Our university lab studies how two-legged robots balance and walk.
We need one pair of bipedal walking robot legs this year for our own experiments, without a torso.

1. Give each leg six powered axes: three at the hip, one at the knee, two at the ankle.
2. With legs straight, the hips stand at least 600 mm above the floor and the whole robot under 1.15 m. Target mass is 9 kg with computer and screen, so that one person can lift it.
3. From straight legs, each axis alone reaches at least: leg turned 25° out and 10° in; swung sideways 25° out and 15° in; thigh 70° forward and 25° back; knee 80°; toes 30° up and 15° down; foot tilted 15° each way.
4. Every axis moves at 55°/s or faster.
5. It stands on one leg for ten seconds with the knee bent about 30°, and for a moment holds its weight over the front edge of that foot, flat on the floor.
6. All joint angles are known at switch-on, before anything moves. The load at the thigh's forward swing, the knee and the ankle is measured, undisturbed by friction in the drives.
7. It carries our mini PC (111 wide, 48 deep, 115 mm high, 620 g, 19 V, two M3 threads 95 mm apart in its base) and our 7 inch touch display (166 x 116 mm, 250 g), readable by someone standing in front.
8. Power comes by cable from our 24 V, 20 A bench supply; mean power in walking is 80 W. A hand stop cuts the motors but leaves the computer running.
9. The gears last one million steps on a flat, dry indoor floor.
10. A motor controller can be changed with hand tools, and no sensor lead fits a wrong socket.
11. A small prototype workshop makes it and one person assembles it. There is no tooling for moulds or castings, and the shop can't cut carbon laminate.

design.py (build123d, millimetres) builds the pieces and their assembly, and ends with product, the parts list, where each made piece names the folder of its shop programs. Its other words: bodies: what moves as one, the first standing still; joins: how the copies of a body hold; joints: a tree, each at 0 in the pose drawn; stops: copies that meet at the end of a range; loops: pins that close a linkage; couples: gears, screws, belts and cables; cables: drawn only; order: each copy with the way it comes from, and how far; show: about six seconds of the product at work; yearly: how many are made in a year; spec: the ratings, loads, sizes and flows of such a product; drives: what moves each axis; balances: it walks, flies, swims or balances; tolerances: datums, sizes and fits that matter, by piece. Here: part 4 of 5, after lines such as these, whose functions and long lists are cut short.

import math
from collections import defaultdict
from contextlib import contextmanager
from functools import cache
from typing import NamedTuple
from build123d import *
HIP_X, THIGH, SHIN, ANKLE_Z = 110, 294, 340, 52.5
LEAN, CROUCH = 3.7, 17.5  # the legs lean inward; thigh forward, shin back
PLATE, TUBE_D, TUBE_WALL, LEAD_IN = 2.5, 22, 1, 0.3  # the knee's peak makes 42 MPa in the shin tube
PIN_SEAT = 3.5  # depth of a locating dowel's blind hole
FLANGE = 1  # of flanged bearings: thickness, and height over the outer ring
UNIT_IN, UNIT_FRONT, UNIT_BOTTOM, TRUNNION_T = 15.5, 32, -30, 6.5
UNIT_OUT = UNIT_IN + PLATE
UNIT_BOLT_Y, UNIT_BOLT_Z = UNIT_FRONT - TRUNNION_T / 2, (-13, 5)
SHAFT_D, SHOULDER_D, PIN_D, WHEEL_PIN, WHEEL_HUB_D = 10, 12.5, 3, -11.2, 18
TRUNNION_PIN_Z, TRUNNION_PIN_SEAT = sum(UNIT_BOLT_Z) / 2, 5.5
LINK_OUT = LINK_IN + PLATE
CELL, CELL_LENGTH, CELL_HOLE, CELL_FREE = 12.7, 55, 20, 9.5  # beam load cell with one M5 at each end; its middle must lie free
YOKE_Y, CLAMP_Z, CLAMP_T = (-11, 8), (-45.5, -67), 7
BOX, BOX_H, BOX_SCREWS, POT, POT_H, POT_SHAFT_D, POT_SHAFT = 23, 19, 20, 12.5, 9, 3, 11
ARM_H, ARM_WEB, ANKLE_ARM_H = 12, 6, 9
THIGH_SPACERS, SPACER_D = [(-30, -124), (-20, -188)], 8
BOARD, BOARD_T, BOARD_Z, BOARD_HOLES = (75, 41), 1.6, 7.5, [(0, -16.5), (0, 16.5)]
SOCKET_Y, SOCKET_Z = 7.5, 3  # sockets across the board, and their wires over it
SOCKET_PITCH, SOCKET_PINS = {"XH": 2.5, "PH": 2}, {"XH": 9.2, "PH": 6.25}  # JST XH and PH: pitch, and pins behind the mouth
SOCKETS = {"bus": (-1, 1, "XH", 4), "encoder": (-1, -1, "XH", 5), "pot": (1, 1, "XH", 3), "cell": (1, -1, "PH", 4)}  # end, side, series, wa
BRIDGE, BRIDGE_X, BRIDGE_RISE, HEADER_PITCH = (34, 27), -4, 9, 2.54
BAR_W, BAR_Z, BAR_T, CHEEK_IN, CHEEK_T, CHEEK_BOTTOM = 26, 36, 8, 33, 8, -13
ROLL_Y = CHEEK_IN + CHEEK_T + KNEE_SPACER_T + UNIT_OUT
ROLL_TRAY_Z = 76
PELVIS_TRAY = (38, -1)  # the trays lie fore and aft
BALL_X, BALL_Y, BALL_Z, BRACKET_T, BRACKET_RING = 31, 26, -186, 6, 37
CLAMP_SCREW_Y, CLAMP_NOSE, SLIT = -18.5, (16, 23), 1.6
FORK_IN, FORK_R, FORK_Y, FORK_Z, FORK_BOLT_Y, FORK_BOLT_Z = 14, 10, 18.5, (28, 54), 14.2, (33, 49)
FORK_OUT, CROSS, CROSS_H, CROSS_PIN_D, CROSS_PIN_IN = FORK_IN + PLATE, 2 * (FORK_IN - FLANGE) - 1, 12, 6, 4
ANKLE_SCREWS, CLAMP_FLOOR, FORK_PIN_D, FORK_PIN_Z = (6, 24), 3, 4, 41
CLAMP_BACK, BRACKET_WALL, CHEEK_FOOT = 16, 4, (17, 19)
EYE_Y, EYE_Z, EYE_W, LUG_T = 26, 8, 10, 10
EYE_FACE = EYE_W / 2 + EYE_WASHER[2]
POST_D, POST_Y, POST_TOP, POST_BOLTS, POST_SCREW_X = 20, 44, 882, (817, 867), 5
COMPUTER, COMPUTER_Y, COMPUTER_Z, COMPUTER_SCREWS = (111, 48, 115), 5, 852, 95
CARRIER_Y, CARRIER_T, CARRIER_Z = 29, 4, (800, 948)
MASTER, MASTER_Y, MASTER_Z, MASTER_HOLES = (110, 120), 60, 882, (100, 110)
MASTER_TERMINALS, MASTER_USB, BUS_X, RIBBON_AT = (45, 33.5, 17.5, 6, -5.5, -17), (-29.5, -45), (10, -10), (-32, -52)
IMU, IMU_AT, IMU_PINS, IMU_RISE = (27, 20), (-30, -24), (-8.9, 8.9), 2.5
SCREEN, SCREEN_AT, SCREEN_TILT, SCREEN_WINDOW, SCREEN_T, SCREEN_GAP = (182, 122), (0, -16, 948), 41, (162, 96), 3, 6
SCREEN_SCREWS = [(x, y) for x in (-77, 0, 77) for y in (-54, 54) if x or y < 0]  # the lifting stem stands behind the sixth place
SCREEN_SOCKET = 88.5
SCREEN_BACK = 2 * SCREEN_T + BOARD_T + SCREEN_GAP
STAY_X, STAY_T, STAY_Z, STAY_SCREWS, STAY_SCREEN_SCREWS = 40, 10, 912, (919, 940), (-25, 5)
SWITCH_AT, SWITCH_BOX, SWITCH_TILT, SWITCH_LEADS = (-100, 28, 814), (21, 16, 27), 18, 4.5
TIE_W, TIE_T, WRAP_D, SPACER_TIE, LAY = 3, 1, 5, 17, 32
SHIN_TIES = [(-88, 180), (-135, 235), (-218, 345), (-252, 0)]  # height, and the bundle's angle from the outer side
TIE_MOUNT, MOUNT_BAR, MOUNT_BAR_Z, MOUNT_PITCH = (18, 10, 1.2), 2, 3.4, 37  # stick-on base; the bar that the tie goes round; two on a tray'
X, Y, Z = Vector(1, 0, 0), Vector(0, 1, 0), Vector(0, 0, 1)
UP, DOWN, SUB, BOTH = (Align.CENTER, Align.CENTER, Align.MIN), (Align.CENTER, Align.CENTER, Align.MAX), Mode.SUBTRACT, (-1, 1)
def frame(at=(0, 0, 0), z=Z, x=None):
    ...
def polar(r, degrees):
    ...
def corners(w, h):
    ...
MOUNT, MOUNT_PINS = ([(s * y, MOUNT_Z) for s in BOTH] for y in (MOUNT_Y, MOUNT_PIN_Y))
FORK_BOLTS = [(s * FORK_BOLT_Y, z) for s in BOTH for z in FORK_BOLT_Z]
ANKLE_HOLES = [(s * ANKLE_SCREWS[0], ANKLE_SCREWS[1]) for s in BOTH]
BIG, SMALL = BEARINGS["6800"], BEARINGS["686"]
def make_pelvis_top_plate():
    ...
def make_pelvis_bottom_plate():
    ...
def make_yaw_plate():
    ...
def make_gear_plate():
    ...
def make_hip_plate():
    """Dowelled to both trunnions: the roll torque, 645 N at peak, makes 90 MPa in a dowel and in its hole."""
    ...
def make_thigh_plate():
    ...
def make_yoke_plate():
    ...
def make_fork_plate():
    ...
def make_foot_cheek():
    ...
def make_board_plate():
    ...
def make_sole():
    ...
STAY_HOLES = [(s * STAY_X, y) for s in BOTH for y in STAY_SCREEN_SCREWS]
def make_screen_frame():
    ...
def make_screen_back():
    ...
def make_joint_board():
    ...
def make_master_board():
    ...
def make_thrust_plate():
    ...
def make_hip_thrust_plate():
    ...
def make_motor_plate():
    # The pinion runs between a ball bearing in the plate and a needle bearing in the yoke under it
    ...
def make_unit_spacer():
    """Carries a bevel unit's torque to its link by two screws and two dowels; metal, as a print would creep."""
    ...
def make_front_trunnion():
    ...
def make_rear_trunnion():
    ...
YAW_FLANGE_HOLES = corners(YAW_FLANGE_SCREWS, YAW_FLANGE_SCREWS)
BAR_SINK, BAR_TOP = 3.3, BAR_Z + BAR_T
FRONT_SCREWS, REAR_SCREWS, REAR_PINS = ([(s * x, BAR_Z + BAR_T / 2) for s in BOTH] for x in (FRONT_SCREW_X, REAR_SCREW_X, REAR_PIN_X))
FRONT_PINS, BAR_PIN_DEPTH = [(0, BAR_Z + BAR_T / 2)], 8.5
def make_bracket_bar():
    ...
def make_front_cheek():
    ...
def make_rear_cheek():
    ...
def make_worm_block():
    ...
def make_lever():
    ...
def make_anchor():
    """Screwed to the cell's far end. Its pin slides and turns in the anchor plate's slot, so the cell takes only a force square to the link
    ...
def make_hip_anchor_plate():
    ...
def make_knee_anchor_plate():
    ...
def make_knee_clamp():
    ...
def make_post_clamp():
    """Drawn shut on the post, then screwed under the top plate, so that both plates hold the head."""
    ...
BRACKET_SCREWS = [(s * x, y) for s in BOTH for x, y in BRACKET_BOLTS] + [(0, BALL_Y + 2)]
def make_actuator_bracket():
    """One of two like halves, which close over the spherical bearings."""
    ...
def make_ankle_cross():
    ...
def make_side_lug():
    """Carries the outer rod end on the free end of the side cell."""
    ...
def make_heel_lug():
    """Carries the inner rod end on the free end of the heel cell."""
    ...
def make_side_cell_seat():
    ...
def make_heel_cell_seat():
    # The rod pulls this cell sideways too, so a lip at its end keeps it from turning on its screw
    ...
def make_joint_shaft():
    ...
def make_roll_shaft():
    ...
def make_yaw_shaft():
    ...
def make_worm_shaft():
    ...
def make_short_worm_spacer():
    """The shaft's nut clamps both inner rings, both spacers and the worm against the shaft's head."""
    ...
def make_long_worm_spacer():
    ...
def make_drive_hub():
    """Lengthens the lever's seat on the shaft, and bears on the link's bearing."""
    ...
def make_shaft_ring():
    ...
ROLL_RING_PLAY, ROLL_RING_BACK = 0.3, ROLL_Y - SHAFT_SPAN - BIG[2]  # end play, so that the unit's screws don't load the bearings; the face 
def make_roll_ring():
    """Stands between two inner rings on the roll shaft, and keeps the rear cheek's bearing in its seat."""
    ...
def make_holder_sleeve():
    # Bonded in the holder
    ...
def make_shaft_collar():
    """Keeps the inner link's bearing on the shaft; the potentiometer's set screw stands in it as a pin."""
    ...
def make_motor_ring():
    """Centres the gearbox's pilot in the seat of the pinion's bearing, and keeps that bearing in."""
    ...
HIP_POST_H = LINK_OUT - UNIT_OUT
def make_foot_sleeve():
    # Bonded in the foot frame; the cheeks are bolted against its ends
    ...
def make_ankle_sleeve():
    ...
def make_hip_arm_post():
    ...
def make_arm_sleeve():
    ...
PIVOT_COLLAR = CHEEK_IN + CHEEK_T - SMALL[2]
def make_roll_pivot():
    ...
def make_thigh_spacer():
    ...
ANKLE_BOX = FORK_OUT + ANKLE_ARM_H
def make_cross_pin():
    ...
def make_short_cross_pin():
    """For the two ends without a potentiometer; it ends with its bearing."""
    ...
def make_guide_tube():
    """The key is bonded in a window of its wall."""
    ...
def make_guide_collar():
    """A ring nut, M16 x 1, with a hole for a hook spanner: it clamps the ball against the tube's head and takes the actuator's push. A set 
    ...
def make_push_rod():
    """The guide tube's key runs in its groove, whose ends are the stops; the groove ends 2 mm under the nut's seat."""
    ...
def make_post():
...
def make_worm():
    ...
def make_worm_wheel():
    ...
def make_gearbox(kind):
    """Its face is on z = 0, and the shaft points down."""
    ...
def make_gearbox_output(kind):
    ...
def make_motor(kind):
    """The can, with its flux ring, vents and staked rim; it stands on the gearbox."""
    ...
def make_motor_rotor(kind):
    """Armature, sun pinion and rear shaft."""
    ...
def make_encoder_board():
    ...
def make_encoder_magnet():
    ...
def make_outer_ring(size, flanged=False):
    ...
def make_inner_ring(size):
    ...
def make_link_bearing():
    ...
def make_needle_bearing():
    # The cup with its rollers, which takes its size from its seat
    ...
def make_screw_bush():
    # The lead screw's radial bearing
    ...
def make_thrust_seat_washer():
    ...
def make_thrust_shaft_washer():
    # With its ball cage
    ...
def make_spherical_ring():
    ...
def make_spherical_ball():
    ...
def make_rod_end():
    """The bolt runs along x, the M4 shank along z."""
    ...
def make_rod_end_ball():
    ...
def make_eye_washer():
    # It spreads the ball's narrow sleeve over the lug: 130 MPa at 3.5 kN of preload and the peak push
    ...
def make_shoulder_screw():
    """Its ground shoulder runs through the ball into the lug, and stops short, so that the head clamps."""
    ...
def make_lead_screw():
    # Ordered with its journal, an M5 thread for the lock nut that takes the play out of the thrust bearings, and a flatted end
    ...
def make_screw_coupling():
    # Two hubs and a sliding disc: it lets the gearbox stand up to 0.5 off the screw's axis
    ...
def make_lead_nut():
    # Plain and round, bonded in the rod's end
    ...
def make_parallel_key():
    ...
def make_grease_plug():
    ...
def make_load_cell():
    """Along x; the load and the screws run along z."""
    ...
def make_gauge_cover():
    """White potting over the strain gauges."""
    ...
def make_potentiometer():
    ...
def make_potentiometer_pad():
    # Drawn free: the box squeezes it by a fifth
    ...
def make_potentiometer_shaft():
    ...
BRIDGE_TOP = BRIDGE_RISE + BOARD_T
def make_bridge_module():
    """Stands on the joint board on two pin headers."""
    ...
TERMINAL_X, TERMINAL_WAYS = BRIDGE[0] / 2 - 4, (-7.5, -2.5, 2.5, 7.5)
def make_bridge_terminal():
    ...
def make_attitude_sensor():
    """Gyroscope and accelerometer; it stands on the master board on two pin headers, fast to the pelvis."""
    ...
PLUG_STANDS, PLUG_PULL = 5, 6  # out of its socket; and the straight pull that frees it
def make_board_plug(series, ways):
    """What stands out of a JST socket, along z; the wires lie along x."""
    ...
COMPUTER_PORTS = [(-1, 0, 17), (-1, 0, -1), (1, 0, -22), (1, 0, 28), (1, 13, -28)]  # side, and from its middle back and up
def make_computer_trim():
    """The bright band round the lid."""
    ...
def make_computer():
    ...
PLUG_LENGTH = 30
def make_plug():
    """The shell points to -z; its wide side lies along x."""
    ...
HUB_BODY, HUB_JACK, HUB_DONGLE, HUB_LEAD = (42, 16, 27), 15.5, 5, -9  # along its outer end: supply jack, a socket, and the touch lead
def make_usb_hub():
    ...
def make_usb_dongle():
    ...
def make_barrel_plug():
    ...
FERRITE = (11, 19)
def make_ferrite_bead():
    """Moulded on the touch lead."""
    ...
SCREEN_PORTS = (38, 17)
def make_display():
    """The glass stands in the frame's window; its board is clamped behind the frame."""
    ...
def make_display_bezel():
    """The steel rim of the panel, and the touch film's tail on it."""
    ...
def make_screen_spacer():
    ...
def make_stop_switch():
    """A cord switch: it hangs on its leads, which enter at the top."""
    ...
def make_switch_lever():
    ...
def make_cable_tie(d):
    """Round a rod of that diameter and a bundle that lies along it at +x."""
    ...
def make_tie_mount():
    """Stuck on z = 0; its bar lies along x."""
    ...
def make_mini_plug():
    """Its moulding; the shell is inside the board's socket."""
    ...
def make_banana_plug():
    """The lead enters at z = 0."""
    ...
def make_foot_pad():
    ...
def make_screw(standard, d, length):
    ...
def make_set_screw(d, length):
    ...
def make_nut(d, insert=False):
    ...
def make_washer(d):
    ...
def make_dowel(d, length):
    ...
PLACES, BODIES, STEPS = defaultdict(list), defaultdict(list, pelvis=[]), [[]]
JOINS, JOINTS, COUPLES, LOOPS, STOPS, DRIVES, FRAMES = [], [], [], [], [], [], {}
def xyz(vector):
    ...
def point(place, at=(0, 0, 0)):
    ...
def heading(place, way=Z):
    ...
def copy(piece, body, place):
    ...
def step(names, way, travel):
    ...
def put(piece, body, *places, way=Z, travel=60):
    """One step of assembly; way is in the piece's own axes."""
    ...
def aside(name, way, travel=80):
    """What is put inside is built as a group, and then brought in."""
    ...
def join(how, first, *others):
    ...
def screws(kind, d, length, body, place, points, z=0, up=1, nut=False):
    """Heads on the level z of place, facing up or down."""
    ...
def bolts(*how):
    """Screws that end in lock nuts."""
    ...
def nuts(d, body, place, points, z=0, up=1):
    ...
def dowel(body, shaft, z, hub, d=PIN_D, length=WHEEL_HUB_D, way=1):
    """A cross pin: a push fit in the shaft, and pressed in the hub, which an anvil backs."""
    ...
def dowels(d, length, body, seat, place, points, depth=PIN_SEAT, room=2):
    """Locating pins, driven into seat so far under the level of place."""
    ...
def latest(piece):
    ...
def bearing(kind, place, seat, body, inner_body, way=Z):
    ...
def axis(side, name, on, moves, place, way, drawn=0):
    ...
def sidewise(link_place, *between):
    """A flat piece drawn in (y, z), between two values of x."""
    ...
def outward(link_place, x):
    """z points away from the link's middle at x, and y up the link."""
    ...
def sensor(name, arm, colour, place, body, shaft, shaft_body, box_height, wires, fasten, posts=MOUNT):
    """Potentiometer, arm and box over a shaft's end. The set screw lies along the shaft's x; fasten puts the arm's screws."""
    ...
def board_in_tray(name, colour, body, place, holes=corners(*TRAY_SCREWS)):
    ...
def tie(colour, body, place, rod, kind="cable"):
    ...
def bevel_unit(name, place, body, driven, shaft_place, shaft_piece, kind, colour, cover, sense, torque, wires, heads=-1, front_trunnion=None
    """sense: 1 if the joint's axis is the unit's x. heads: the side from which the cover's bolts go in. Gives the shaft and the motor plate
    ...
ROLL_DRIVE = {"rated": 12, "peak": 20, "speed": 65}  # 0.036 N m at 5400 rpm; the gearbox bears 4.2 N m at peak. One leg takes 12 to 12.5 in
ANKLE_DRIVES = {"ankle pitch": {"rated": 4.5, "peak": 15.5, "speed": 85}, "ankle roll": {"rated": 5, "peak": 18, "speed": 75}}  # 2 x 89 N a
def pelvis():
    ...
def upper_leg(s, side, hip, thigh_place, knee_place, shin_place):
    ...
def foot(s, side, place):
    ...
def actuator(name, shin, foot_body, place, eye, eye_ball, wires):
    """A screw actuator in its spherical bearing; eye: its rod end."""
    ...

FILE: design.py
def lower_leg(s, side, shin_place, cross_place, foot_place):
    shin, cross, foot_body = f"{side} shin", f"{side} ankle cross", f"{side} foot"
    fork, names = shin_place * Pos(0, 0, -SHIN), {-s: "inner", s: "outer"}
    eyes = {e: point(foot_place, (e * BALL_X, EYE_Y, EYE_Z)) for e in BOTH}
    balls = {e: point(shin_place, (e * BALL_X, BALL_Y, BALL_Z)) for e in BOTH}
    lines = {e: frame(z=balls[e] - eyes[e], x=heading(foot_place, Y).cross(balls[e] - eyes[e])) for e in BOTH}
    tube = put("Shin tube", shin, shin_place)
    with aside(f"{side} actuator bracket", heading(shin_place), 170):
        halves = [shin_place * frame((0, 0, BALL_Z + e * BRACKET_T), -e * Z, -e * X) for e in BOTH]
        lower = put("Actuator bracket", shin, halves[0])
        for e in BOTH:
            step([copy("Spherical bearing ring", shin, shin_place * Pos(e * BALL_X, BALL_Y, BALL_Z)), copy("Spherical bearing ball", f"{side} {names[e]} ankle actuator", Pos(balls[e]) * lines[e])], heading(shin_place), 15)
        upper = put("Actuator bracket", shin, halves[1], way=-Z, travel=15)
        join("clamp", tube, lower, upper)
        bolts("Cap", 3, 20, shin, shin_place, BRACKET_SCREWS, BALL_Z + BRACKET_T)
        nuts(3, shin, shin_place, BRACKET_SCREWS, BALL_Z - BRACKET_T, -1)
    for half, seat in zip(halves, (lower, upper)):
        screws("Button", 3, 16, shin, half * frame((-CLAMP_NOSE[0] / 2, CLAMP_SCREW_Y, BRACKET_T / 2), -X), [(0, 0)])
        dowels(PIN_D, 6, shin, seat, half * frame((TUBE_D / 2 + BRACKET_WALL, 0, BRACKET_T / 2), X), [(0, 0)], 6)
    motors = [actuator(f"{side} {names[e]} ankle", shin, foot_body, Pos(balls[e]) * lines[e], Pos(eyes[e]) * lines[e], foot_place * frame((e * BALL_X, EYE_Y, EYE_Z), X), e * X) for e in (s, -s)]
    with aside(f"{side} ankle", heading(shin_place, -Z), 60):
        centre = put("Ankle cross", cross, cross_place * Pos(0, 0, -CROSS_H / 2))
        pin_places = {way: cross_place * frame(z=way, x=-Y if way[0] else -s * X) for way in ((-1, 0, 0), (1, 0, 0), (0, -1, 0), (0, 1, 0))}
        pins = {way: put("Cross pin" if way in ((-s, 0, 0), (0, -1, 0)) else "Short cross pin", cross, place, travel=15) for way, place in pin_places.items()}
        join("press", centre, *pins.values())
        for e in BOTH:
            with aside(f"{side} fork {e}", heading(fork, e * X), 25):
                seat = put("Fork plate", shin, sidewise(fork, e * FORK_IN, e * FORK_OUT))
                join("press", bearing("Flanged bearing 686", outward(fork, e * (FORK_IN - FLANGE)), seat, shin, cross, -Z), pins[e, 0, 0])
                join("clamp", tube, put("Ankle clamp", shin, fork * frame((e * FORK_IN, 0, 0), -e * X, -e * Y), travel=10))
        bolts("Cap", 3, 40, shin, outward(fork, -s * FORK_OUT), FORK_BOLTS)
        nuts(3, shin, outward(fork, s * FORK_OUT), FORK_BOLTS)
        cheek = lambda y: foot_place * frame((0, y, 0), math.copysign(1, y) * Y, math.copysign(1, y) * X)
        for e in BOTH:
            with aside(f"{side} foot cheek {e}", heading(foot_place, e * Y), 15):
                seat = put("Foot cheek", foot_body, cheek(e * FORK_IN))
                join("press", bearing("Flanged bearing 686", cheek(e * (FORK_IN - FLANGE)), seat, foot_body, cross, -Z), pins[0, e, 0])
        arm = outward(fork, -s * ANKLE_BOX)
        sensor(f"{side} ankle pitch", "Ankle arm", "Green", arm, shin, pin_places[-s, 0, 0], cross, ANKLE_BOX, Z, lambda: screws("Button", 3, 12, shin, arm, ANKLE_HOLES), ANKLE_HOLES)
    dowels(FORK_PIN_D, 32, shin, tube, outward(fork, s * FORK_OUT), [(0, FORK_PIN_Z)], FORK_OUT + 16)

    def bolt_foot():
        with aside(foot_body, heading(foot_place, -Z), 60):
            foot(s, side, foot_place)
        bolts("Long", 3, 50, foot_body, cheek(-ANKLE_BOX), ANKLE_HOLES)
        nuts(3, foot_body, cheek(FORK_OUT), ANKLE_HOLES)

    sensor(f"{side} ankle roll", "Ankle arm", "Red", cheek(-ANKLE_BOX), foot_body, pin_places[0, -1, 0], cross, ANKLE_BOX, s * X, bolt_foot, ANKLE_HOLES)
    for z, angle in SHIN_TIES:
        tie("White", shin, shin_place * frame((0, 0, z), Z, (s * polar(1, angle)[0], polar(1, angle)[1], 0)), tube)
    for e in BOTH:
        eye = foot_place * Pos(0, EYE_Y, EYE_Z)
        put("Eye washer", foot_body, outward(eye, e * (BALL_X - EYE_FACE)), way=Y, travel=11)
        put("Shoulder screw", foot_body, outward(eye, e * (BALL_X + EYE_W / 2)), travel=24)
    # Both motors drive both axes: together for pitch, opposed for roll. Each drive names one of them
    for (name, rating), motor, other in zip(ANKLE_DRIVES.items(), motors, reversed(ANKLE_DRIVES)):
        DRIVES.append({"joint": f"{side} {name}", "by": motor, **rating, "brake": False, "with": f"{side} {other}"})
    return tube


def leg(s, side):
    bracket, block_body, thigh, shin, cross = (f"{side} {name}" for name in ("hip bracket", "hip block", "thigh", "shin", "ankle cross"))
    yaw = FRAMES[bracket]
    hip = yaw * Rot(0, s * LEAN, 0)
    thigh_place = hip * Rot(-CROUCH, 0, 0)
    knee_place = thigh_place * Pos(0, 0, -THIGH)
    shin_place = knee_place * Rot(2 * CROUCH, 0, 0)
    cross_place = shin_place * Pos(0, 0, -SHIN) * Rot(-CROUCH, 0, 0)
    foot_place = cross_place * Rot(0, -s * LEAN, 0)
    axis(side, "hip roll", bracket, block_body, hip, -s * Y, -LEAN)
    axis(side, "hip pitch", block_body, thigh, thigh_place, -X, CROUCH)
    axis(side, "knee", thigh, shin, shin_place, X, 2 * CROUCH)
    axis(side, "ankle pitch", shin, cross, cross_place, -X, CROUCH)
    axis(side, "ankle roll", cross, f"{side} foot", foot_place, s * Y, -LEAN)

    facing = lambda y: yaw * frame((0, y, 0), math.copysign(1, y) * Y, -math.copysign(1, y) * X)
    bar = put("Bracket bar", bracket, yaw * frame((0, 0, BAR_TOP), -Z, X), travel=10)
    dowels(PIN_D, 10, bracket, bar, facing(-CHEEK_IN), FRONT_PINS, 10 - PIN_SEAT)
    screws("Cap", 3, 8, bracket, yaw, YAW_FLANGE_HOLES, BAR_Z + BAR_SINK, -1)
    with aside(f"{side} rear cheek", Y, 20):
        seat = put("Rear cheek", bracket, facing(CHEEK_IN))
        inner = bearing("Bearing 6800", facing(CHEEK_IN + CHEEK_T - BIG[2]), seat, bracket, block_body)
    screws("Button", 4, 16, bracket, facing(CHEEK_IN + CHEEK_T), REAR_SCREWS)
    dowels(PIN_D, 16, bracket, bar, facing(CHEEK_IN), REAR_PINS, 8)
    put("Unit spacer", bracket, facing(CHEEK_IN + CHEEK_T), travel=15)
    roll_shaft = hip * frame((0, ROLL_Y, 0), Y, s * Z)
    with aside(f"{side} roll unit", Y, 50):
        shaft, motor_plate = bevel_unit(f"{side} hip roll", yaw * frame((0, ROLL_Y, 0), Z, Y), bracket, block_body, roll_shaft, "Roll shaft", "Roll", "Red", "Red gear cover", -s, ROLL_DRIVE, -s * X, heads=1)
        put("Roll ring", block_body, hip * frame((0, ROLL_RING_BACK, 0), -Y), travel=35)
    join("press", shaft, inner)
    screws("Cap", 3, 30, bracket, facing(CHEEK_IN), MOUNT, 0, -1)
    # The shaft has found its place in the cheek's bearing before these holes are reamed, so its three bearings stand in line
    for e, length in zip(BOTH, (24, 6)):
        dowels(PIN_D, length, bracket, motor_plate, yaw * frame((0, ROLL_Y + e * UNIT_IN, 0), e * Y, -e * X), MOUNT_PINS)
    arm = facing(ROLL_Y + UNIT_OUT + ARM_H)

    def roll_board():
        with aside(f"{side} roll board", Y, 20):
            put("Board plate", bracket, arm)
            board_in_tray(f"{side} hip roll", "Red", bracket, arm * Pos(0, ROLL_TRAY_Z, PLATE) * Rot(0, 0, -90))
        screws("Button", 3, 25, bracket, arm, MOUNT, PLATE)

    sensor(f"{side} hip roll", "Sensor arm", "Red", arm, bracket, roll_shaft * Rot(0, 0, 90), block_body, UNIT_OUT + ARM_H, -s * X, roll_board)
    trunnion = put("Rear trunnion", block_body, hip * frame((0, UNIT_FRONT - TRUNNION_T, 0), Y, X), way=-Z, travel=15)
    dowel(block_body, roll_shaft, UNIT_BOLT_Y - ROLL_Y, trunnion, way=-s)
    with aside(f"{side} leg", -Y, 120):
        clamps, hip_shaft = upper_leg(s, side, hip, thigh_place, knee_place, shin_place)
        with aside(f"{side} lower leg", heading(shin_place, -Z), 50):
            join("clamp", lower_leg(s, side, shin_place, cross_place, foot_place), *clamps)
        screws("Cap", 3, 16, shin, shin_place * frame((-CLAMP_NOSE[0] / 2, CLAMP_SCREW_Y, 0), -X, Z), [(z, 0) for z in CLAMP_Z])
        for seat, z in zip(clamps, CLAMP_Z):
            dowels(PIN_D, 8, shin, seat, shin_place * frame((0, CLAMP_BACK, z), Y), [(0, 0)], 8)
    screws("Button", 3, 8, block_body, outward(hip, s * UNIT_OUT), [(s * UNIT_BOLT_Y, -z) for z in UNIT_BOLT_Z])
    for e in BOTH:
        dowels(PIN_D, 8, block_body, trunnion, outward(hip, e * UNIT_IN), [(e * UNIT_BOLT_Y, -TRUNNION_PIN_Z)], TRUNNION_PIN_SEAT, 60)
    hip_arm = outward(hip, -s * (LINK_OUT + ARM_H))
    put("Hip arm post", block_body, *(hip_arm * Pos(x, y, -ARM_H - HIP_POST_H) for x, y in hip_arm_posts(s)), travel=20)
    sensor(f"{side} hip pitch", f"Hip arm {side}", "Green", hip_arm, block_body, hip_shaft, thigh, LINK_OUT + ARM_H, -Z, lambda: screws("Button", 3, 35, block_body, hip_arm, hip_arm_posts(s)), hip_arm_posts(s))
    pivot = put("Roll pivot", block_body, hip * frame(z=-Y), travel=10)
    with aside(f"{side} front cheek", -Y, 20):
        seat = put("Front cheek", bracket, facing(-CHEEK_IN))
        join("press", bearing("Bearing 686", facing(-PIVOT_COLLAR), seat, bracket, block_body), pivot)
    screws("Cap", 3, 12, bracket, facing(-CHEEK_IN - CHEEK_T), FRONT_SCREWS, -BAR_SINK)
    screws("Pivot", 4, 16, block_body, facing(-CHEEK_IN - CHEEK_T), [(0, 0)])


RELIEF_AT = Vector(-MASTER_HOLES[0] / 2, MASTER_Y - 10, MASTER_Z - MASTER_HOLES[1] / 2)  # the supply's leads are tied to this post of the carrier


def computer():
    back, case = frame((0, CARRIER_Y, 0), Y, -X), Pos(0, COMPUTER_Y, COMPUTER_Z)
    carrier = put("Computer carrier", "pelvis", back, way=Y, travel=100)
    put("Lifting stem", "pelvis", Pos(0, POST_Y, STEM_Z), travel=80)
    across = frame((0, POST_Y, 0), X, Z)
    bolts("Cap", 4, 35, "pelvis", across, [(z, 0) for z in POST_BOLTS], SOCKET_X)
    nuts(4, "pelvis", across, [(z, 0) for z in POST_BOLTS], -SOCKET_X, -1)
    mini_pc, _ = step([copy("Mini PC", "pelvis", case), copy("Mini PC trim", "pelvis", case)], -Y, 20)
    screws("Button", 3, 8, "pelvis", back, COMPUTER_HOLES, CARRIER_T)
    put("Screen stay", "pelvis", *(sidewise(Pos(), s * STAY_X - STAY_T / 2) for s in BOTH), way=-X, travel=20)
    screws("Tapping", 2.9, 13, "pelvis", back, STAY_CARRIER_HOLES, CARRIER_T)
    put("Screen back", "pelvis", SCREEN_PLACE * Pos(0, 0, -SCREEN_BACK), travel=10)
    screws("Tapping", 2.9, 9.5, "pelvis", SCREEN_PLACE, STAY_HOLES, SCREEN_T - SCREEN_BACK)
    put("Screen spacer", "pelvis", *(SCREEN_PLACE * Pos(x, y, SCREEN_T - SCREEN_BACK) for x, y in SCREEN_SCREWS), travel=10)
    display, _ = step([copy("Display", "pelvis", SCREEN_PLACE), copy("Display bezel", "pelvis", SCREEN_PLACE)], heading(SCREEN_PLACE), 15)
    put("Screen frame", "pelvis", SCREEN_PLACE * Pos(0, 0, -SCREEN_T), travel=10)
    bolts("Nylon", 3, 20, "pelvis", SCREEN_PLACE, SCREEN_SCREWS)
    for column in (SCREEN_SCREWS[2:3], SCREEN_SCREWS[:2], SCREEN_SCREWS[3:]):  # the outer ones come in from their own side of the lifting stem
        nuts(3, "pelvis", SCREEN_PLACE, column, -SCREEN_BACK, -1)
    switch = FRAMES["switch"] = Pos(SWITCH_AT) * Rot(0, SWITCH_TILT, 0)
    step([copy("Stop switch", "pelvis", switch), copy("Stop switch lever", "pelvis", switch)], -X, 40)
    master = FRAMES["master board"] = frame((0, MASTER_Y, MASTER_Z), Y, -X)
    board = put("Master board", "pelvis", master, travel=10)
    join("solder", put("Attitude sensor", "pelvis", master * Pos(*IMU_AT, BOARD_T), travel=10), board)
    screws("Tapping", 2.9, 9.5, "pelvis", master, corners(*MASTER_HOLES), BOARD_T)
    tie("Red", "pelvis", frame(RELIEF_AT, Y, -X), carrier)
    for k, y in enumerate(MASTER_USB):
        port = FRAMES[f"master port {k}"] = master * frame((MASTER[0] / 2, y, BOARD_T + 2), X, Y)
        put("Mini plug", "pelvis", port, travel=12)
    for k, (side, y, z) in enumerate(COMPUTER_PORTS):
        port = FRAMES[f"port {k}"] = case * frame((side * COMPUTER[0] / 2, y, z), side * X, Z)
        join("press", put("USB hub" if k == 3 else "Plug", "pelvis", port, travel=12), mini_pc)
    end = FRAMES["hub"] = FRAMES["port 3"] * Pos(0, 0, HUB_BODY[2] + 1)
    FRAMES["hub jack"] = end * Pos(HUB_JACK, 0, 0)
    join("press", latest("USB hub"), put("Barrel plug", "pelvis", FRAMES["hub jack"], travel=12), put("USB dongle", "pelvis", end * frame((HUB_DONGLE, 0, 0), Z, Y), travel=12))
    for k, y in enumerate(SCREEN_PORTS):
        port = FRAMES[f"screen port {k}"] = SCREEN_PLACE * frame((SCREEN_SOCKET, y, -SCREEN_T - BOARD_T - 3), X, Y)
        join("press", put("Plug", "pelvis", port, travel=12), display)


SIDES = ((-1, "right"), (1, "left"))
pelvis()
for hand in SIDES:
    leg(*hand)
computer()


# ---------------------------------------------------------------- cables

# Rails
#   24 V, 20 A: external supply, 2.5 mm2 leads to the master board's inlet, its 20 A fuse and its MOSFETs against swapped leads.
#     At rated load everything draws 11 A; with the stance leg and both yaw motors at peak, 19 A.
#   24 V motors: through the stop switch and a soft start (1.7 A into the rail's capacitors, for 30 ms) to a 5 kW suppressor diode, which holds the rail under 34 V
#     when the hips and knees generate with the switch open (11 J as the legs fold), then three fuses:
#     10 A for each leg (4 A rated, 9.2 A with all five motors at their limits), a 1 mm2 pair with 0.5 mm2 branches to its H-bridges;
#     5 A for the two yaw bridges (1.4 A rated, 4.4 A at their limits), a 0.75 mm2 pair.
#   19 V, 1.3 A: 3 A fuse, blocking diode, 1000 uF and a step-down converter on the master board, thin pair to the computer, which feeds hub and display by USB.
#   5 V, 1 A for each leg: converter on the master board, with I2C in the four-core bus to its six joint boards; 3.3 V is made on each.
#     The attitude sensor on the master board hangs on the right leg's 5 V and bus.
# Each of the twelve axes has a joint board with a 6 A H-bridge module, which bears 37 V
#   motor (3.2 A stalled, roll 6.3 A): red and black pair to the module's terminal; the bridge chops at its axis's limit (hip pitch and knee 1.5 A, hip roll 1.8 A, yaw and ankle 2.2 A),
#     and the board reads the current and holds its mean to the rated one
#   encoder: flat four-core lead to J3; potentiometer: orange three-core lead to J4; load cell (hip pitch, knee, ankles): four-core lead to J2
#   the yaw boards sit on the pelvis, the roll boards behind the hips, pitch and knee on the thigh plates, and both ankle boards behind the thigh
# Stop switch: 2.5 mm2 pair to the master board, where it opens the motors' rail. There are no brakes and no fan.
# Only plugs and ties fix a lead; over the joints it hangs in a free loop, and its stations show how it lies
# Where leads branch they are spliced under heat-shrink; the splices are not drawn
CABLES = []
PAIR, RIBBON, ORANGE, CELL_LEAD, BLUE_LEAD = ("#d9381e", "#1b1b1d"), ("#e0c93a", "#2f9a63", "#2b7fc4"), ("#e2762d",), ("#e8e4de", "#2a2426"), ("#2b9fb8",)
SHEATH, WRAP = ("#202023",), ("#d9cfd2",)


class Station(NamedTuple):
    """A point of a cable, its heading there, and the line along which its wires lie."""

    body: str
    at: Vector
    way: Vector = None
    flat: Vector = None


def via(body, place, s, *points, way=None):
    """Points of a link; their x counts outward on the side s."""
    return [Station(body, point(place, (s * x, y, z)), way and heading(place, way)) for x, y, z in points]


def mouth(body, place, at, way, run=7):
    """Where a lead leaves a plug or terminal, and a straight run from it."""
    return [Station(body, point(place, Vector(at) + way * k), heading(place, way), heading(place, Y if way.X else X)) for k in (0, run)]


def back(stations):
    return [p._replace(way=p.way and -p.way) for p in stations[::-1]]


def between(a, b):
    """Further stations along a span that stays on one link, a quarter of the lay apart."""
    length = (b.at - a.at).length
    count = max(1, int(4 * length / LAY)) if a.body == b.body else 1
    for t in (k / count for k in range(1, count)):
        at = a.at + (b.at - a.at) * (3 * t**2 - 2 * t**3) + (a.way * (t * (1 - t) ** 2) - b.way * (t**2 * (1 - t))) * length
        way = (b.at - a.at) * (6 * t * (1 - t)) + (a.way * ((1 - t) * (1 - 3 * t)) + b.way * (t * (3 * t - 2))) * length
        yield Station(a.body, at, way.normalized())


def cable(d, colours, stations):
    """One wire for each colour, side by side and flat in both plugs; thin pairs are twisted."""
    spans = [(b.at - a.at).normalized() for a, b in zip(stations, stations[1:])]
    stations = [p._replace(way=p.way or (a + b).normalized()) for p, a, b in zip(stations, spans[:1] + spans, spans + spans[-1:])]
    twisted = colours == PAIR and d < 2
    if twisted:
        stations = stations[:1] + [p for a, b in zip(stations, stations[1:]) for p in (*between(a, b), b)]
    ways, free = [p.way for p in stations], max(1, len(stations) - 3)
    across = [stations[0].flat or ways[0].cross(X + Y + Z).normalized()]
    for way in ways[1:]:
        across.append((across[-1] - way * across[-1].dot(way)).normalized())
    end = stations[-1].flat or across[-1]
    twist = math.atan(ways[-1].cross(across[-1]).dot(end) / (across[-1].dot(end) or 1e-9)) + math.pi * (free // 2) * twisted
    shares = [twist * min(1, max(0, k - 1) / free) for k in range(len(ways))]
    across = [side * math.cos(a) + way.cross(side) * math.sin(a) for side, way, a in zip(across, ways, shares)]
    for k, colour in enumerate(colours):
        shift = d * (k - (len(colours) - 1) / 2)
        through_points = [[p.body, [round(v, 2) for v in p.at + side * shift], [round(v, 3) for v in way]] for p, way, side in zip(stations, ways, across)]
        CABLES.append({"d": d, "finish": colour + " plastic", "through": through_points})


def socket(name, body, which):
    """Puts the lead's plug in a joint board's socket."""
    x, y, series, ways = SOCKETS[which]
    place, z = FRAMES[name + " board"], BOARD_Z + BOARD_T + SOCKET_Z
    plug = copy("Load cell plug" if series == "PH" else f"Board plug {ways} ways", body, place * frame((x * BOARD[0] / 2, y * SOCKET_Y, z), x * X, x * Y))
    STEPS[-1].append({"put": [plug], "path": [xyz(heading(place, x * X) * PLUG_PULL), xyz(heading(place) * 15)]})
    return mouth(body, place, (x * (BOARD[0] / 2 - SOCKET_PINS[series] + 2), y * SOCKET_Y, z), x * X, SOCKET_PINS[series] + 6.8)


def through_ties(name, body):
    return [Station(body, place.position, heading(place, X)) for place in (FRAMES[f"{name} {k}"] for k in (0, 1))]


def terminal(name, body, y):
    """y: 1 for the motor, -1 for the supply."""
    return mouth(body, FRAMES[name + " board"], (BRIDGE_X + TERMINAL_X + 3.7, 5 * y, BOARD_Z + BOARD_T + BRIDGE_TOP + 3.5), X)


def motor_leads(name, body, board_body, power, signal):
    cap = FRAMES[name + " cap"]
    cable(1.3, PAIR, mouth(body, cap, (12, 0, 2.2), X, 10 if "roll" in name else 5) + power + back(terminal(name, board_body, 1)))
    cable(1.1, RIBBON, mouth(body, cap, (12, 0, 5), X, 10 if "roll" in name else 5) + signal + back(socket(name, board_body, "encoder")))


def pot_lead(name, body):
    box = FRAMES[name + " sensor"]
    return via(body, box, 1, (0, POT / 2 + 1, POT_H - 1.4), way=Z) + mouth(body, box, (0, BOX / 2, BOX_H - 6), Y, 4)


def cell_lead(name, body, e, x=-10):
    return mouth(body, FRAMES[name + " cell"], (x, e * CELL / 2, CELL / 2 - 1.5), e * Y, 5)


def master_terminal(k, pole=0):
    return mouth("pelvis", FRAMES["master board"], (MASTER[0] / 2 - 4, MASTER_TERMINALS[k] + 2.5 * pole, BOARD_T + 3), X, 10)


def plugged(port):
    return mouth("pelvis", FRAMES[port], (0, 0, PLUG_LENGTH), Z, 4)

def wire_leg(s, side):
    bracket, block_body, thigh, shin, foot_body = (f"{side} {name}" for name in ("hip bracket", "hip block", "thigh", "shin", "foot"))
    yaw, roll, pitch, knee = (f"{side} {name}" for name in ("hip yaw", "hip roll", "hip pitch", "knee"))
    P = lambda *points: via("pelvis", FRAMES["pelvis"], s, *points)
    B, H, T, S, F = (lambda *points, body=body: via(body, FRAMES[body], s, *points) for body in (bracket, block_body, thigh, shin, foot_body))

    tray_x, aside_x = PELVIS_TRAY[0], s * SOCKET_Y
    motor_leads(yaw, "pelvis", "pelvis", P((34, -74, -4), (48, -68, 22), (tray_x + 5 * s, -42, 44)), P((16, -74, 16), (6, -52, 34), (6, -6, 40), (16, 30, 46), (20, 54, 44), (tray_x - aside_x - 4, 58, 34)))
    cable(1.8, ORANGE, pot_lead(yaw, "pelvis") + P((76, -18, 46), (70, -52, 40), (tray_x + aside_x + 8, -62, 33)) + back(socket(yaw, "pelvis", "pot")))
    motor_leads(roll, bracket, bracket, B((-34, 88, 116), (-34, 122, 80), (-18, 130, 46)), B((-31, 84, 138), (-16, 108, 138)))
    cable(1.8, ORANGE, pot_lead(roll, bracket) + B((-22, 115, 14)) + back(socket(roll, bracket, "pot")))
    motor_leads(pitch, block_body, thigh, H((-4, 27, -98), (-4, 30, -60)) + T((20, 62, -62), (56, 40, -78)), H((4, 27, -102), (4, 30, -60)) + T((24, 58, -80), (44, 40, -130), (52, 22, -186)))
    cable(1.8, ORANGE, pot_lead(pitch, block_body) + T((-52, 28, -66), (-22, 56, -84), (26, 54, -84), (50, 28, -76)) + back(socket(pitch, thigh, "pot")))
    cable(1.8, BLUE_LEAD, cell_lead(pitch, thigh, -s) + T((68, -4, -56), (88, 2, -74), (70, 2, -84), (54, 2, -78)) + back(socket(pitch, thigh, "cell")))
    motor_leads(knee, thigh, thigh, T((-23, -6, -172), (-20, -34, -160), (-40, -38, -170), (-56, -14, -168)), T((-21, -3, -168), (-16, -34, -146), (-42, -46, -118), (-48, -24, -78)))
    cable(1.8, ORANGE, pot_lead(knee, thigh) + T((-62, 8, -250), (-52, 0, -205)) + back(socket(knee, thigh, "pot")))
    cable(1.1, CELL_LEAD, cell_lead(knee, shin, -s, 10) + S((52, -25, -18), (28, -40, -14), (-10, -43, -14), (-42, -32, -10)) + T((-52, -26, -258), (-48, -6, -205)) + back(socket(knee, thigh, "cell")))

    # Ankles: the motors' leads loop past the knee; the sensors' leads run up the shin in spiral wrap
    on_tube = [(*polar((TUBE_D + WRAP_D) / 2, angle), z) for z, angle in SHIN_TIES]
    tied = via(shin, FRAMES[shin], s, *on_tube, way=Z)
    wrap = [tied[3], tied[2], *S((20, -14, -192), (13, -19, -170), (2, -16, -153)), tied[1], *S((-12.2, -6.4, -111)), tied[0], *S((-20, -1, -78), (-36, 0, -77), (-48, 10, -62))] + T((-58, 44, -290), (-36, 56, -276), (-12, 52, -280))
    cable(WRAP_D, WRAP, wrap)
    start = wrap[:1]
    cable(1.8, ORANGE, pot_lead(f"{side} ankle roll", foot_body) + S((48, -27, -312)) + start)
    cable(1.8, ORANGE, pot_lead(f"{side} ankle pitch", shin) + S((-36, 6, -296), (-12, 17, -278), (12, 12, -274)) + start)
    cable(1.1, CELL_LEAD, cell_lead(f"{side} outer ankle", foot_body, -s, -17) + F((58, -16, 2)) + S((50, -23, -300)) + start)
    cable(1.1, CELL_LEAD, cell_lead(f"{side} inner ankle", foot_body, -s) + F((12, 68, 20)) + S((10, 38, -278)) + start)
    for e, which in ((1, "outer"), (-1, "inner")):
        name = f"{side} {which} ankle"
        A = lambda *points: via(name + " actuator", Pos(FRAMES[name + " actuator"].position) * Location((0, 0, 0), FRAMES[shin].orientation), s, *points)
        motor_leads(name, name + " actuator", thigh, A((e * 42, 9, 112), (e * 46, 9, 146)) + T((e * 36, 62, -272)), A((e * 30, 22, 102), (e * 34, 48, 122)) + T((e * 56, 64, -268)) + through_ties(name + " ribbon", thigh) + T((e * 48, 32, -170), (e * 40, 35, -160)))
        for plug, colours in (("pot", ORANGE), ("cell", CELL_LEAD[:1])):
            cable(1.6, colours, wrap[-1:] + back(socket(name, thigh, plug)))

    # Bus: from the master board over the pelvis, round the hip in spiral wrap, and down the thigh with a branch to each board
    source = mouth("pelvis", FRAMES["master board"], (BUS_X[s > 0], SOCKET_PINS["XH"] - 2 - MASTER[1] / 2, BOARD_T + SOCKET_Z), -Y, 14)
    put("Board plug 4 ways", "pelvis", FRAMES["master board"] * frame((BUS_X[s > 0], -MASTER[1] / 2, BOARD_T + SOCKET_Z), -Y, X), travel=PLUG_PULL)
    top = P((34, 50, 56))
    along = lambda k: via(thigh, FRAMES[thigh], s, *((e * SPACER_TIE, THIGH_SPACERS[k][0] - (SPACER_D + WRAP_D) / 2, THIGH_SPACERS[k][1]) for e in (1, -1)), way=-s * X)
    cable(1.1, RIBBON, source + P((20, 60, 70)) + top + P((tray_x + aside_x, 62, 44)) + back(socket(yaw, "pelvis", "bus")))
    cable(1.1, RIBBON, top + P((58, 46, 56)) + B((-26, 64, 108), (-30, 98, 132)) + back(socket(roll, bracket, "bus")))
    cable(WRAP_D, WRAP, top + P((58, 34, 46), (72, 6, 33), (78, -26, 31), (80, -58, 24), (92, -76, -18)) + T((37, -52, -40), (38, -40, -80)) + through_ties(thigh + " bus", thigh) + T((38, -31, -168)))
    cable(1.1, RIBBON, T((38, -31, -168), (44, -42, -205), (46, -14, -225)) + back(socket(pitch, thigh, "bus")))
    cable(WRAP_D, WRAP, T((38.5, -28, -120), (37, -36, -123), (31, -40, -124)) + along(0) + T((-31, -41, -124), (-38, -39, -118)))
    cable(1.1, RIBBON, T((-38, -39, -118), (-50, -32, -98), (-54, -14, -72)) + back(socket(knee, thigh, "bus")))
    cable(WRAP_D, WRAP, T((38, -31, -168), (32, -34, -185)) + along(1) + T((-32, -34, -186)))
    for e, which in ((1, "outer"), (-1, "inner")):
        cable(1.1, RIBBON, T((e * 33, -34, -186), (e * 52, -10, -192), (e * 54, 30, -178), (e * 36, 40, -158)) + back(socket(f"{side} {which} ankle", thigh, "bus")))

    # 24 V
    feed = master_terminal(2 + (s > 0))
    trunk = P((-14, 82, 70) if s > 0 else (40, 82, 70))
    cable(2.2, PAIR, feed + via("pelvis", Pos(), 1, (-82 + 4 * s, 80, 872), (-62 + 4 * s, 88, 820)) + trunk + P((22, 72, 10), (52, 52, -36)) + T((-100, 38, -36), (-78, 38, -66), (-44, 36, -104), (-44, 36, -140)))
    cable(1.6, PAIR, T((-44, 36, -140), (-54, 26, -170)) + back(terminal(knee, thigh, -1)))
    cable(1.6, PAIR, T((-44, 36, -104), (-20, 46, -116), (30, 46, -112), (58, 24, -90)) + back(terminal(pitch, thigh, -1)))
    for e, which in ((1, "outer"), (-1, "inner")):
        cable(1.6, PAIR, T((-44, 36, -140), (-14, 58, -176), (e * 4, 60, -236), (e * 12, 52, -254)) + back(terminal(f"{side} {which} ankle", thigh, -1)))
    cable(1.6, PAIR, trunk + B((-40, 118, 96), (-26, 136, 44)) + back(terminal(roll, bracket, -1)))


def wire_computer():
    W = lambda *points: via("pelvis", Pos(), 1, *points)
    for k, (loop, port) in enumerate((((-118, 32, 850), 1), ((-106, 32, 852), 0))):
        cable(4, SHEATH, plugged(f"port {k}") + W(loop) + back(plugged(f"master port {port}")))
    cable(5, SHEATH, plugged("port 2") + W((132, 8, 846), (155, 8, 893), (148, 8, 940)) + back(plugged("screen port 0")))
    bead = FRAMES["hub"] * Pos(HUB_LEAD + 0.5, 0, 4) * Rot(0, 25, 0)
    put("Ferrite bead", "pelvis", bead, way=-X, travel=15)
    cable(3.5, SHEATH, mouth("pelvis", FRAMES["hub"], (HUB_LEAD, 0, -2), Z, 2)[:1] + mouth("pelvis", bead, (0, 0, 0), Z, FERRITE[1]) + W((126, 4, 898), (140, 4, 926)) + back(plugged("screen port 1")))
    cable(3, SHEATH, plugged("hub jack") + W((134, 12, 892), (134, 20, 868), (116, 20, 834)) + back(plugged("port 4")))
    cable(1.3, PAIR, master_terminal(5) + W((-84, 54, 884), (-72, 22, 894)) + back(mouth("pelvis", Pos(0, COMPUTER_Y, COMPUTER_Z), (-COMPUTER[0] / 2, 12, 44), -X, 4)))
    for e, colour in zip(BOTH, PAIR):
        cable(3.2, [colour], master_terminal(1, e) + W((-82 + 2 * e, 72, 890), (-90 + 4 * e, 46, 858)) + back(mouth("pelvis", FRAMES["switch"], (e * SWITCH_LEADS, 0, SWITCH_BOX[2] / 2 + 5), Z, 6)))
    # The yaw bridges' 24 V comes round the front of the computer
    junction = W((-13, -32, 772))
    cable(1.8, PAIR, master_terminal(4) + W((-90, 48, 886), (-104, 10, 888), (-110, -22, 856), (-98, -32, 830)))
    cable(6, SHEATH, W((-98, -32, 830), (-64, -32, 811), (-41, -32, 796)))
    cable(WRAP_D, WRAP, W((-41, -32, 796)) + junction)
    for s, side in SIDES:
        cable(1.6, PAIR, junction + W((s * (PELVIS_TRAY[0] - 12) - 5, -40, 773)) + back(terminal(f"{side} hip yaw", "pelvis", -1)))
    # The supply's leads and the service ribbon leave at the back; the bench supply and the ribbon's far end are left out
    for k, (name, tail) in enumerate((("Plus", W((-112, 146, 700), (-150, 146, 628), (-199, 140, 585), (-227, 140, 545))), ("Minus", W((-108, 152, 690), (-137, 148, 631), (-161, 140, 560), (-208, 140, 494))))):
        relief = via("pelvis", Pos(RELIEF_AT), 1, *((-SPACER_D / 2 - 2.6, y, 1.6 - 3.2 * k) for y in (-2, 12)), way=Y)
        cable(3.2, PAIR[k:k + 1], master_terminal(0, 1 - 2 * k) + W((-76 - 3 * k, 56, 904), (-70 - 3 * k, 40, 868), (-62 - 3 * k, 34, 838)) + relief + W((-88 - 3 * k, 110, 795)) + tail)
        put(f"{name} banana plug", "pelvis", frame(tail[-1].at, tail[-1].at - tail[-2].at), travel=10)
    cable(1.3, ORANGE + RIBBON, mouth("pelvis", FRAMES["master board"], (*RIBBON_AT, BOARD_T + 8.5), Z) + W((-5, 125, 811), (-53, 150, 780), (-125, 150, 735), (-216, 130, 695)))


for hand in SIDES:
    wire_leg(*hand)
wire_computer()


def copies(piece, shape):
    return [place * shape for place in PLACES[piece]]


if __name__ == "__main__":
    assembly = Compound(children=[
        *copies("Pelvis bottom plate", make_pelvis_bottom_plate()),  # Pelvis bottom plate
        *copies("Yaw housing", make_yaw_housing()),  # Yaw housing
        *copies("Yaw housing left", make_yaw_housing_left()),  # Yaw housing left
        *copies("Worm block", make_worm_block()),  # Worm block
        *copies("Worm shaft", make_worm_shaft()),  # Worm shaft
        *copies("Short worm spacer", make_short_worm_spacer()),  # Short worm spacer
        *copies("Long worm spacer", make_long_worm_spacer()),  # Long worm spacer
        *copies("Blue encoder cap", make_encoder_cap()),  # Blue encoder cap
        *copies("Worm adapter", make_worm_adapter()),  # Worm adapter
        *copies("Yaw plate", make_yaw_plate()),  # Yaw plate
        *copies("Yaw shaft", make_yaw_shaft()),  # Yaw shaft
        *copies("Lifting stem", make_lifting_stem()),  # Lifting stem
        *copies("Post", make_post()),  # Post
        *copies("Post clamp", make_post_clamp()),  # Post clamp
        *copies("Pelvis top plate", make_pelvis_top_plate()),  # Pelvis top plate
        *copies("Blue board tray", make_board_tray()),  # Blue board tray
        *copies("Joint board", make_joint_board()),  # Joint board
        *copies("Sensor arm", make_sensor_arm()),  # Sensor arm
        *copies("Arm sleeve", make_arm_sleeve()),  # Arm sleeve
        *copies("Blue sensor box", make_sensor_box()),  # Blue sensor box
        *copies("Bracket bar", make_bracket_bar()),  # Bracket bar
        *copies("Rear cheek", make_rear_cheek()),  # Rear cheek
        *copies("Unit spacer", make_unit_spacer()),  # Unit spacer
        *copies("Roll shaft", make_roll_shaft()),  # Roll shaft
        *copies("Gear plate", make_gear_plate()),  # Gear plate
        *copies("Thrust plate", make_thrust_plate()),  # Thrust plate
        *copies("Hip plate", make_hip_plate()),  # Hip plate
        *copies("Hip thrust plate", make_hip_thrust_plate()),  # Hip thrust plate
        *copies("Red encoder cap", make_roll_encoder_cap()),  # Red encoder cap
        *copies("Red motor ring", make_motor_ring()),  # Red motor ring
        *copies("Motor plate", make_motor_plate()),  # Motor plate
        *copies("Red gear cover", make_gear_cover()),  # Red gear cover
        *copies("Board plate", make_board_plate()),  # Board plate
        *copies("Red board tray", make_board_tray()),  # Red board tray
        *copies("Red sensor box", make_sensor_box()),  # Red sensor box
        *copies("Rear trunnion", make_rear_trunnion()),  # Rear trunnion
        *copies("Joint shaft", make_joint_shaft()),  # Joint shaft
        *copies("Hip cover right", make_hip_cover_right()),  # Hip cover right
        *copies("Hip cover left", make_hip_cover_left()),  # Hip cover left
        *copies("Front trunnion", make_front_trunnion()),  # Front trunnion
        *copies("Green encoder cap", make_encoder_cap()),  # Green encoder cap
        *copies("Green motor ring", make_motor_ring()),  # Green motor ring
        *copies("Shaft ring", make_shaft_ring()),  # Shaft ring
        *copies("Roll ring", make_roll_ring()),  # Roll ring
        *copies("Shaft collar", make_shaft_collar()),  # Shaft collar
        *copies("Thigh plate", make_thigh_plate()),  # Thigh plate
        *copies("Bearing holder", make_bearing_holder()),  # Bearing holder
        *copies("Holder sleeve", make_holder_sleeve()),  # Holder sleeve
        *copies("Green board tray", make_board_tray()),  # Green board tray
        *copies("Anchor", make_anchor()),  # Anchor
        *copies("Hip anchor plate", make_hip_anchor_plate()),  # Hip anchor plate
        *copies("Knee anchor plate", make_knee_anchor_plate()),  # Knee anchor plate
        *copies("Thigh spacer", make_thigh_spacer()),  # Thigh spacer
        *copies("Twin tray", make_twin_tray()),  # Twin tray
        *copies("Green gear cover", make_gear_cover()),  # Green gear cover
        *copies("Drive hub", make_drive_hub()),  # Drive hub
        *copies("Lever", make_lever()),  # Lever
        *copies("Yoke plate", make_yoke_plate()),  # Yoke plate
        *copies("Knee clamp", make_knee_clamp()),  # Knee clamp
        *copies("Green sensor box", make_sensor_box()),  # Green sensor box
        *copies("Shin tube", make_shin_tube()),  # Shin tube
        *copies("Actuator bracket", make_actuator_bracket()),  # Actuator bracket
        *copies("Guide tube", make_guide_tube()),  # Guide tube
        *copies("Push rod", make_push_rod()),  # Push rod
        *copies("Actuator nose", make_actuator_nose()),  # Actuator nose
        *copies("Guide collar", make_guide_collar()),  # Guide collar
        *copies("Ankle cross", make_ankle_cross()),  # Ankle cross
        *copies("Short cross pin", make_short_cross_pin()),  # Short cross pin
        *copies("Cross pin", make_cross_pin()),  # Cross pin
        *copies("Fork plate", make_fork_plate()),  # Fork plate
        *copies("Ankle clamp", make_ankle_clamp()),  # Ankle clamp
        *copies("Foot cheek", make_foot_cheek()),  # Foot cheek
        *copies("Ankle arm", make_ankle_arm()),  # Ankle arm
        *copies("Ankle sleeve", make_ankle_sleeve()),  # Ankle sleeve
        *copies("Foot sleeve", make_foot_sleeve()),  # Foot sleeve
        *copies("Foot frame right", make_foot_frame_right()),  # Foot frame right
        *copies("Side cell seat", make_side_cell_seat()),  # Side cell seat
        *copies("Heel cell seat", make_heel_cell_seat()),  # Heel cell seat
        *copies("Side lug", make_side_lug()),  # Side lug
        *copies("Heel lug", make_heel_lug()),  # Heel lug
        *copies("Sole", make_sole()),  # Sole
        *copies("Corner boss", make_corner_boss()),  # Corner boss
        *copies("Hip arm post", make_hip_arm_post()),  # Hip arm post
        *copies("Hip arm right", make_hip_arm_right()),  # Hip arm right
        *copies("Roll pivot", make_roll_pivot()),  # Roll pivot
        *copies("Front cheek", make_front_cheek()),  # Front cheek
        *copies("Foot frame left", make_foot_frame_left()),  # Foot frame left
        *copies("Hip arm left", make_hip_arm_left()),  # Hip arm left
        *copies("Computer carrier", make_computer_carrier()),  # Computer carrier
        *copies("Screen stay", make_screen_stay()),  # Screen stay
        *copies("Screen back", make_screen_back()),  # Screen back
        *copies("Screen frame", make_screen_frame()),  # Screen frame
        *copies("Master board", make_master_board()),  # Master board
        *copies("Bearing 686 outer ring", make_outer_ring("686")),  # Bearing 686 outer ring
        *copies("Bearing 686 inner ring", make_inner_ring("686")),  # Bearing 686 inner ring
        *copies("Fast gearbox", make_gearbox("Fast")),  # Fast gearbox
        *copies("Fast gearbox output", make_gearbox_output("Fast")),  # Fast gearbox output
        *copies("Fast motor", make_motor("Fast")),  # Fast motor
        *copies("Fast motor rotor", make_motor_rotor("Fast")),  # Fast motor rotor
        *copies("Encoder board", make_encoder_board()),  # Encoder board
        *copies("Encoder magnet", make_encoder_magnet()),  # Encoder magnet
        *copies("Worm", make_worm()),  # Worm
        *copies("Worm wheel", make_worm_wheel()),  # Worm wheel
        *copies("Flanged bearing 6800 outer ring", make_outer_ring("6800", flanged=True)),  # Flanged bearing 6800 outer ring
        *copies("Flanged bearing 6800 inner ring", make_inner_ring("6800")),  # Flanged bearing 6800 inner ring
        *copies("H-bridge module", make_bridge_module()),  # H-bridge module
        *copies("H-bridge terminal", make_bridge_terminal()),  # H-bridge terminal
        *copies("Potentiometer", make_potentiometer()),  # Potentiometer
        *copies("Potentiometer shaft", make_potentiometer_shaft()),  # Potentiometer shaft
        *copies("Potentiometer pad", make_potentiometer_pad()),  # Potentiometer pad
        *copies("Bearing 6800 outer ring", make_outer_ring("6800")),  # Bearing 6800 outer ring
        *copies("Bearing 6800 inner ring", make_inner_ring("6800")),  # Bearing 6800 inner ring
        *copies("Bevel wheel", make_bevel_wheel()),  # Bevel wheel
        *copies("Needle bearing", make_needle_bearing()),  # Needle bearing
        *copies("Bevel pinion", make_bevel_pinion()),  # Bevel pinion
        *copies("Shim pack", make_shim_pack()),  # Shim pack
        *copies("Roll gearbox", make_gearbox("Roll")),  # Roll gearbox
        *copies("Roll gearbox output", make_gearbox_output("Roll")),  # Roll gearbox output
        *copies("Roll motor", make_motor("Roll")),  # Roll motor
        *copies("Roll motor rotor", make_motor_rotor("Roll")),  # Roll motor rotor
        *copies("Grease plug", make_grease_plug()),  # Grease plug
        *copies("Pitch gearbox", make_gearbox("Pitch")),  # Pitch gearbox
        *copies("Pitch gearbox output", make_gearbox_output("Pitch")),  # Pitch gearbox output
        *copies("Pitch motor", make_motor("Pitch")),  # Pitch motor
        *copies("Pitch motor rotor", make_motor_rotor("Pitch")),  # Pitch motor rotor
        *copies("Link bearing", make_link_bearing()),  # Link bearing
        *copies("Tie mount", make_tie_mount()),  # Tie mount
        *copies("Green mount tie", make_cable_tie(MOUNT_BAR)),  # Green mount tie
        *copies("Load cell", make_load_cell()),  # Load cell
        *copies("Gauge cover", make_gauge_cover()),  # Gauge cover
        *copies("Green cable tie", make_cable_tie(SPACER_D)),  # Green cable tie
        *copies("Spherical bearing ring", make_spherical_ring()),  # Spherical bearing ring
        *copies("Spherical bearing ball", make_spherical_ball()),  # Spherical bearing ball
        *copies("Thrust seat washer", make_thrust_seat_washer()),  # Thrust seat washer
        *copies("Thrust shaft washer", make_thrust_shaft_washer()),  # Thrust shaft washer
        *copies("Lead screw", make_lead_screw()),  # Lead screw
        *copies("Lead nut", make_lead_nut()),  # Lead nut
        *copies("Screw bush", make_screw_bush()),  # Screw bush
        *copies("Screw coupling", make_screw_coupling()),  # Screw coupling
        *copies("Rod end", make_rod_end()),  # Rod end
        *copies("Rod end ball", make_rod_end_ball()),  # Rod end ball
        *copies("Eye washer", make_eye_washer()),  # Eye washer
        *copies("Shoulder screw", make_shoulder_screw()),  # Shoulder screw
        *copies("Parallel key", make_parallel_key()),  # Parallel key
        *copies("Flanged bearing 686 outer ring", make_outer_ring("686", flanged=True)),  # Flanged bearing 686 outer ring
        *copies("Flanged bearing 686 inner ring", make_inner_ring("686")),  # Flanged bearing 686 inner ring
        *copies("Foot pad", make_foot_pad()),  # Foot pad
        *copies("White cable tie", make_cable_tie(TUBE_D)),  # White cable tie
        *copies("Red mount tie", make_cable_tie(MOUNT_BAR)),  # Red mount tie
        *copies("Red cable tie", make_cable_tie(SPACER_D)),  # Red cable tie
        *copies("Mini PC", make_computer()),  # Mini PC
        *copies("Mini PC trim", make_computer_trim()),  # Mini PC trim
        *copies("Screen spacer", make_screen_spacer()),  # Screen spacer
        *copies("Display", make_display()),  # Display
        *copies("Display bezel", make_display_bezel()),  # Display bezel
        *copies("Stop switch", make_stop_switch()),  # Stop switch
        *copies("Stop switch lever", make_switch_lever()),  # Stop switch lever
        *copies("Attitude sensor", make_attitude_sensor()),  # Attitude sensor
        *copies("Mini plug", make_mini_plug()),  # Mini plug
        *copies("Plug", make_plug()),  # Plug
        *copies("USB hub", make_usb_hub()),  # USB hub
        *copies("Barrel plug", make_barrel_plug()),  # Barrel plug
        *copies("USB dongle", make_usb_dongle()),  # USB dongle
        *copies("Board plug 5 ways", make_board_plug("XH", 5)),  # Board plug 5 ways
        *copies("Board plug 4 ways", make_board_plug("XH", 4)),  # Board plug 4 ways
        *copies("Board plug 3 ways", make_board_plug("XH", 3)),  # Board plug 3 ways
        *copies("Load cell plug", make_board_plug("PH", 4)),  # Load cell plug
        *copies("Ferrite bead", make_ferrite_bead()),  # Ferrite bead
        *copies("Plus banana plug", make_banana_plug()),  # Plus banana plug
        *copies("Minus banana plug", make_banana_plug()),  # Minus banana plug
        *copies("Black button screw M3x10, nylon patch", make_screw("ISO7380", 3, 10)),  # Black button screw M3x10, nylon patch
        *copies("Black button screw M3x16, nylon patch", make_screw("ISO7380", 3, 16)),  # Black button screw M3x16, nylon patch
        *copies("Black button screw M3x25, nylon patch", make_screw("ISO7380", 3, 25)),  # Black button screw M3x25, nylon patch
        *copies("Brass washer M3", make_washer(3)),  # Brass washer M3
        *copies("Brass washer M4", make_washer(4)),  # Brass washer M4
        *copies("Button screw M3x10, nylon patch", make_screw("ISO7380", 3, 10)),  # Button screw M3x10, nylon patch
        *copies("Button screw M3x12, nylon patch", make_screw("ISO7380", 3, 12)),  # Button screw M3x12, nylon patch
        *copies("Button screw M3x16", make_screw("ISO7380", 3, 16)),  # Button screw M3x16
        *copies("Button screw M3x16, nylon patch", make_screw("ISO7380", 3, 16)),  # Button screw M3x16, nylon patch
        *copies("Button screw M3x20", make_screw("ISO7380", 3, 20)),  # Button screw M3x20
        *copies("Button screw M3x25, nylon patch", make_screw("ISO7380", 3, 25)),  # Button screw M3x25, nylon patch
        *copies("Button screw M3x35, nylon patch", make_screw("ISO7380", 3, 35)),  # Button screw M3x35, nylon patch
        *copies("Button screw M3x5, nylon patch", make_screw("ISO7380", 3, 5)),  # Button screw M3x5, nylon patch
        *copies("Button screw M3x8, nylon patch", make_screw("ISO7380", 3, 8)),  # Button screw M3x8, nylon patch
        *copies("Button screw M4x10, nylon patch", make_screw("ISO7380", 4, 10)),  # Button screw M4x10, nylon patch
        *copies("Button screw M4x16, nylon patch", make_screw("ISO7380", 4, 16)),  # Button screw M4x16, nylon patch
        *copies("Button screw M4x20, nylon patch", make_screw("ISO7380", 4, 20)),  # Button screw M4x20, nylon patch
        *copies("Cap screw M3x12, nylon patch", make_screw("ISO4762", 3, 12)),  # Cap screw M3x12, nylon patch
        *copies("Cap screw M3x16, nylon patch", make_screw("ISO4762", 3, 16)),  # Cap screw M3x16, nylon patch
        *copies("Cap screw M3x20", make_screw("ISO4762", 3, 20)),  # Cap screw M3x20
        *copies("Cap screw M3x30, nylon patch", make_screw("ISO4762", 3, 30)),  # Cap screw M3x30, nylon patch
        *copies("Cap screw M3x40", make_screw("ISO4762", 3, 40)),  # Cap screw M3x40
        *copies("Cap screw M3x8, nylon patch", make_screw("ISO4762", 3, 8)),  # Cap screw M3x8, nylon patch
        *copies("Cap screw M4x35", make_screw("ISO4762", 4, 35)),  # Cap screw M4x35
        *copies("Cap screw M5x12, nylon patch", make_screw("ISO4762", 5, 12)),  # Cap screw M5x12, nylon patch
        *copies("Cap screw M5x20, nylon patch", make_screw("ISO4762", 5, 20)),  # Cap screw M5x20, nylon patch
        *copies("Cap screw M5x25, nylon patch", make_screw("ISO4762", 5, 25)),  # Cap screw M5x25, nylon patch
        *copies("Cap screw M5x35, nylon patch", make_screw("ISO4762", 5, 35)),  # Cap screw M5x35, nylon patch
        *copies("Dowel 2x10", make_dowel(2, 10)),  # Dowel 2x10
        *copies("Dowel 2x6", make_dowel(2, 6)),  # Dowel 2x6
        *copies("Dowel 3x10", make_dowel(3, 10)),  # Dowel 3x10
        *copies("Dowel 3x16", make_dowel(3, 16)),  # Dowel 3x16
        *copies("Dowel 3x18", make_dowel(3, 18)),  # Dowel 3x18
        *copies("Dowel 3x20", make_dowel(3, 20)),  # Dowel 3x20
        *copies("Dowel 3x24", make_dowel(3, 24)),  # Dowel 3x24
        *copies("Dowel 3x6", make_dowel(3, 6)),  # Dowel 3x6
        *copies("Dowel 3x8", make_dowel(3, 8)),  # Dowel 3x8
        *copies("Dowel 4x32", make_dowel(4, 32)),  # Dowel 4x32
        *copies("Dowel 6x18", make_dowel(6, 18)),  # Dowel 6x18
        *copies("Lock nut M3", make_nut(3, insert=True)),  # Lock nut M3
        *copies("Lock nut M4", make_nut(4, insert=True)),  # Lock nut M4
        *copies("Lock nut M5", make_nut(5, insert=True)),  # Lock nut M5
        *copies("Long screw M3x45", make_screw("ISO4762", 3, 45)),  # Long screw M3x45
        *copies("Long screw M3x50", make_screw("ISO4762", 3, 50)),  # Long screw M3x50
        *copies("Nut M4", make_nut(4)),  # Nut M4
        *copies("Nylon screw M3x20", make_screw("ISO7045", 3, 20)),  # Nylon screw M3x20
        *copies("Pan screw M2x14, nylon patch", make_screw("ISO7045", 2, 14)),  # Pan screw M2x14, nylon patch
        *copies("Pan screw M2x20, nylon patch", make_screw("ISO7045", 2, 20)),  # Pan screw M2x20, nylon patch
        *copies("Pan screw M3x12, nylon patch", make_screw("ISO7045", 3, 12)),  # Pan screw M3x12, nylon patch
        *copies("Pivot screw M4x16, nylon patch", make_screw("ISO7380", 4, 16)),  # Pivot screw M4x16, nylon patch
        *copies("Plain washer M4", make_washer(4)),  # Plain washer M4
        *copies("Set screw M2x3, nylon patch", make_set_screw(2, 3)),  # Set screw M2x3, nylon patch
        *copies("Set screw M3x3, nylon patch", make_set_screw(3, 3)),  # Set screw M3x3, nylon patch
        *copies("Set screw M3x4, nylon patch", make_set_screw(3, 4)),  # Set screw M3x4, nylon patch
        *copies("Set screw M3x5, nylon patch", make_set_screw(3, 5)),  # Set screw M3x5, nylon patch
        *copies("Tapping screw 2.2x13", make_screw("TAPPING", 2.2, 13)),  # Tapping screw 2.2x13
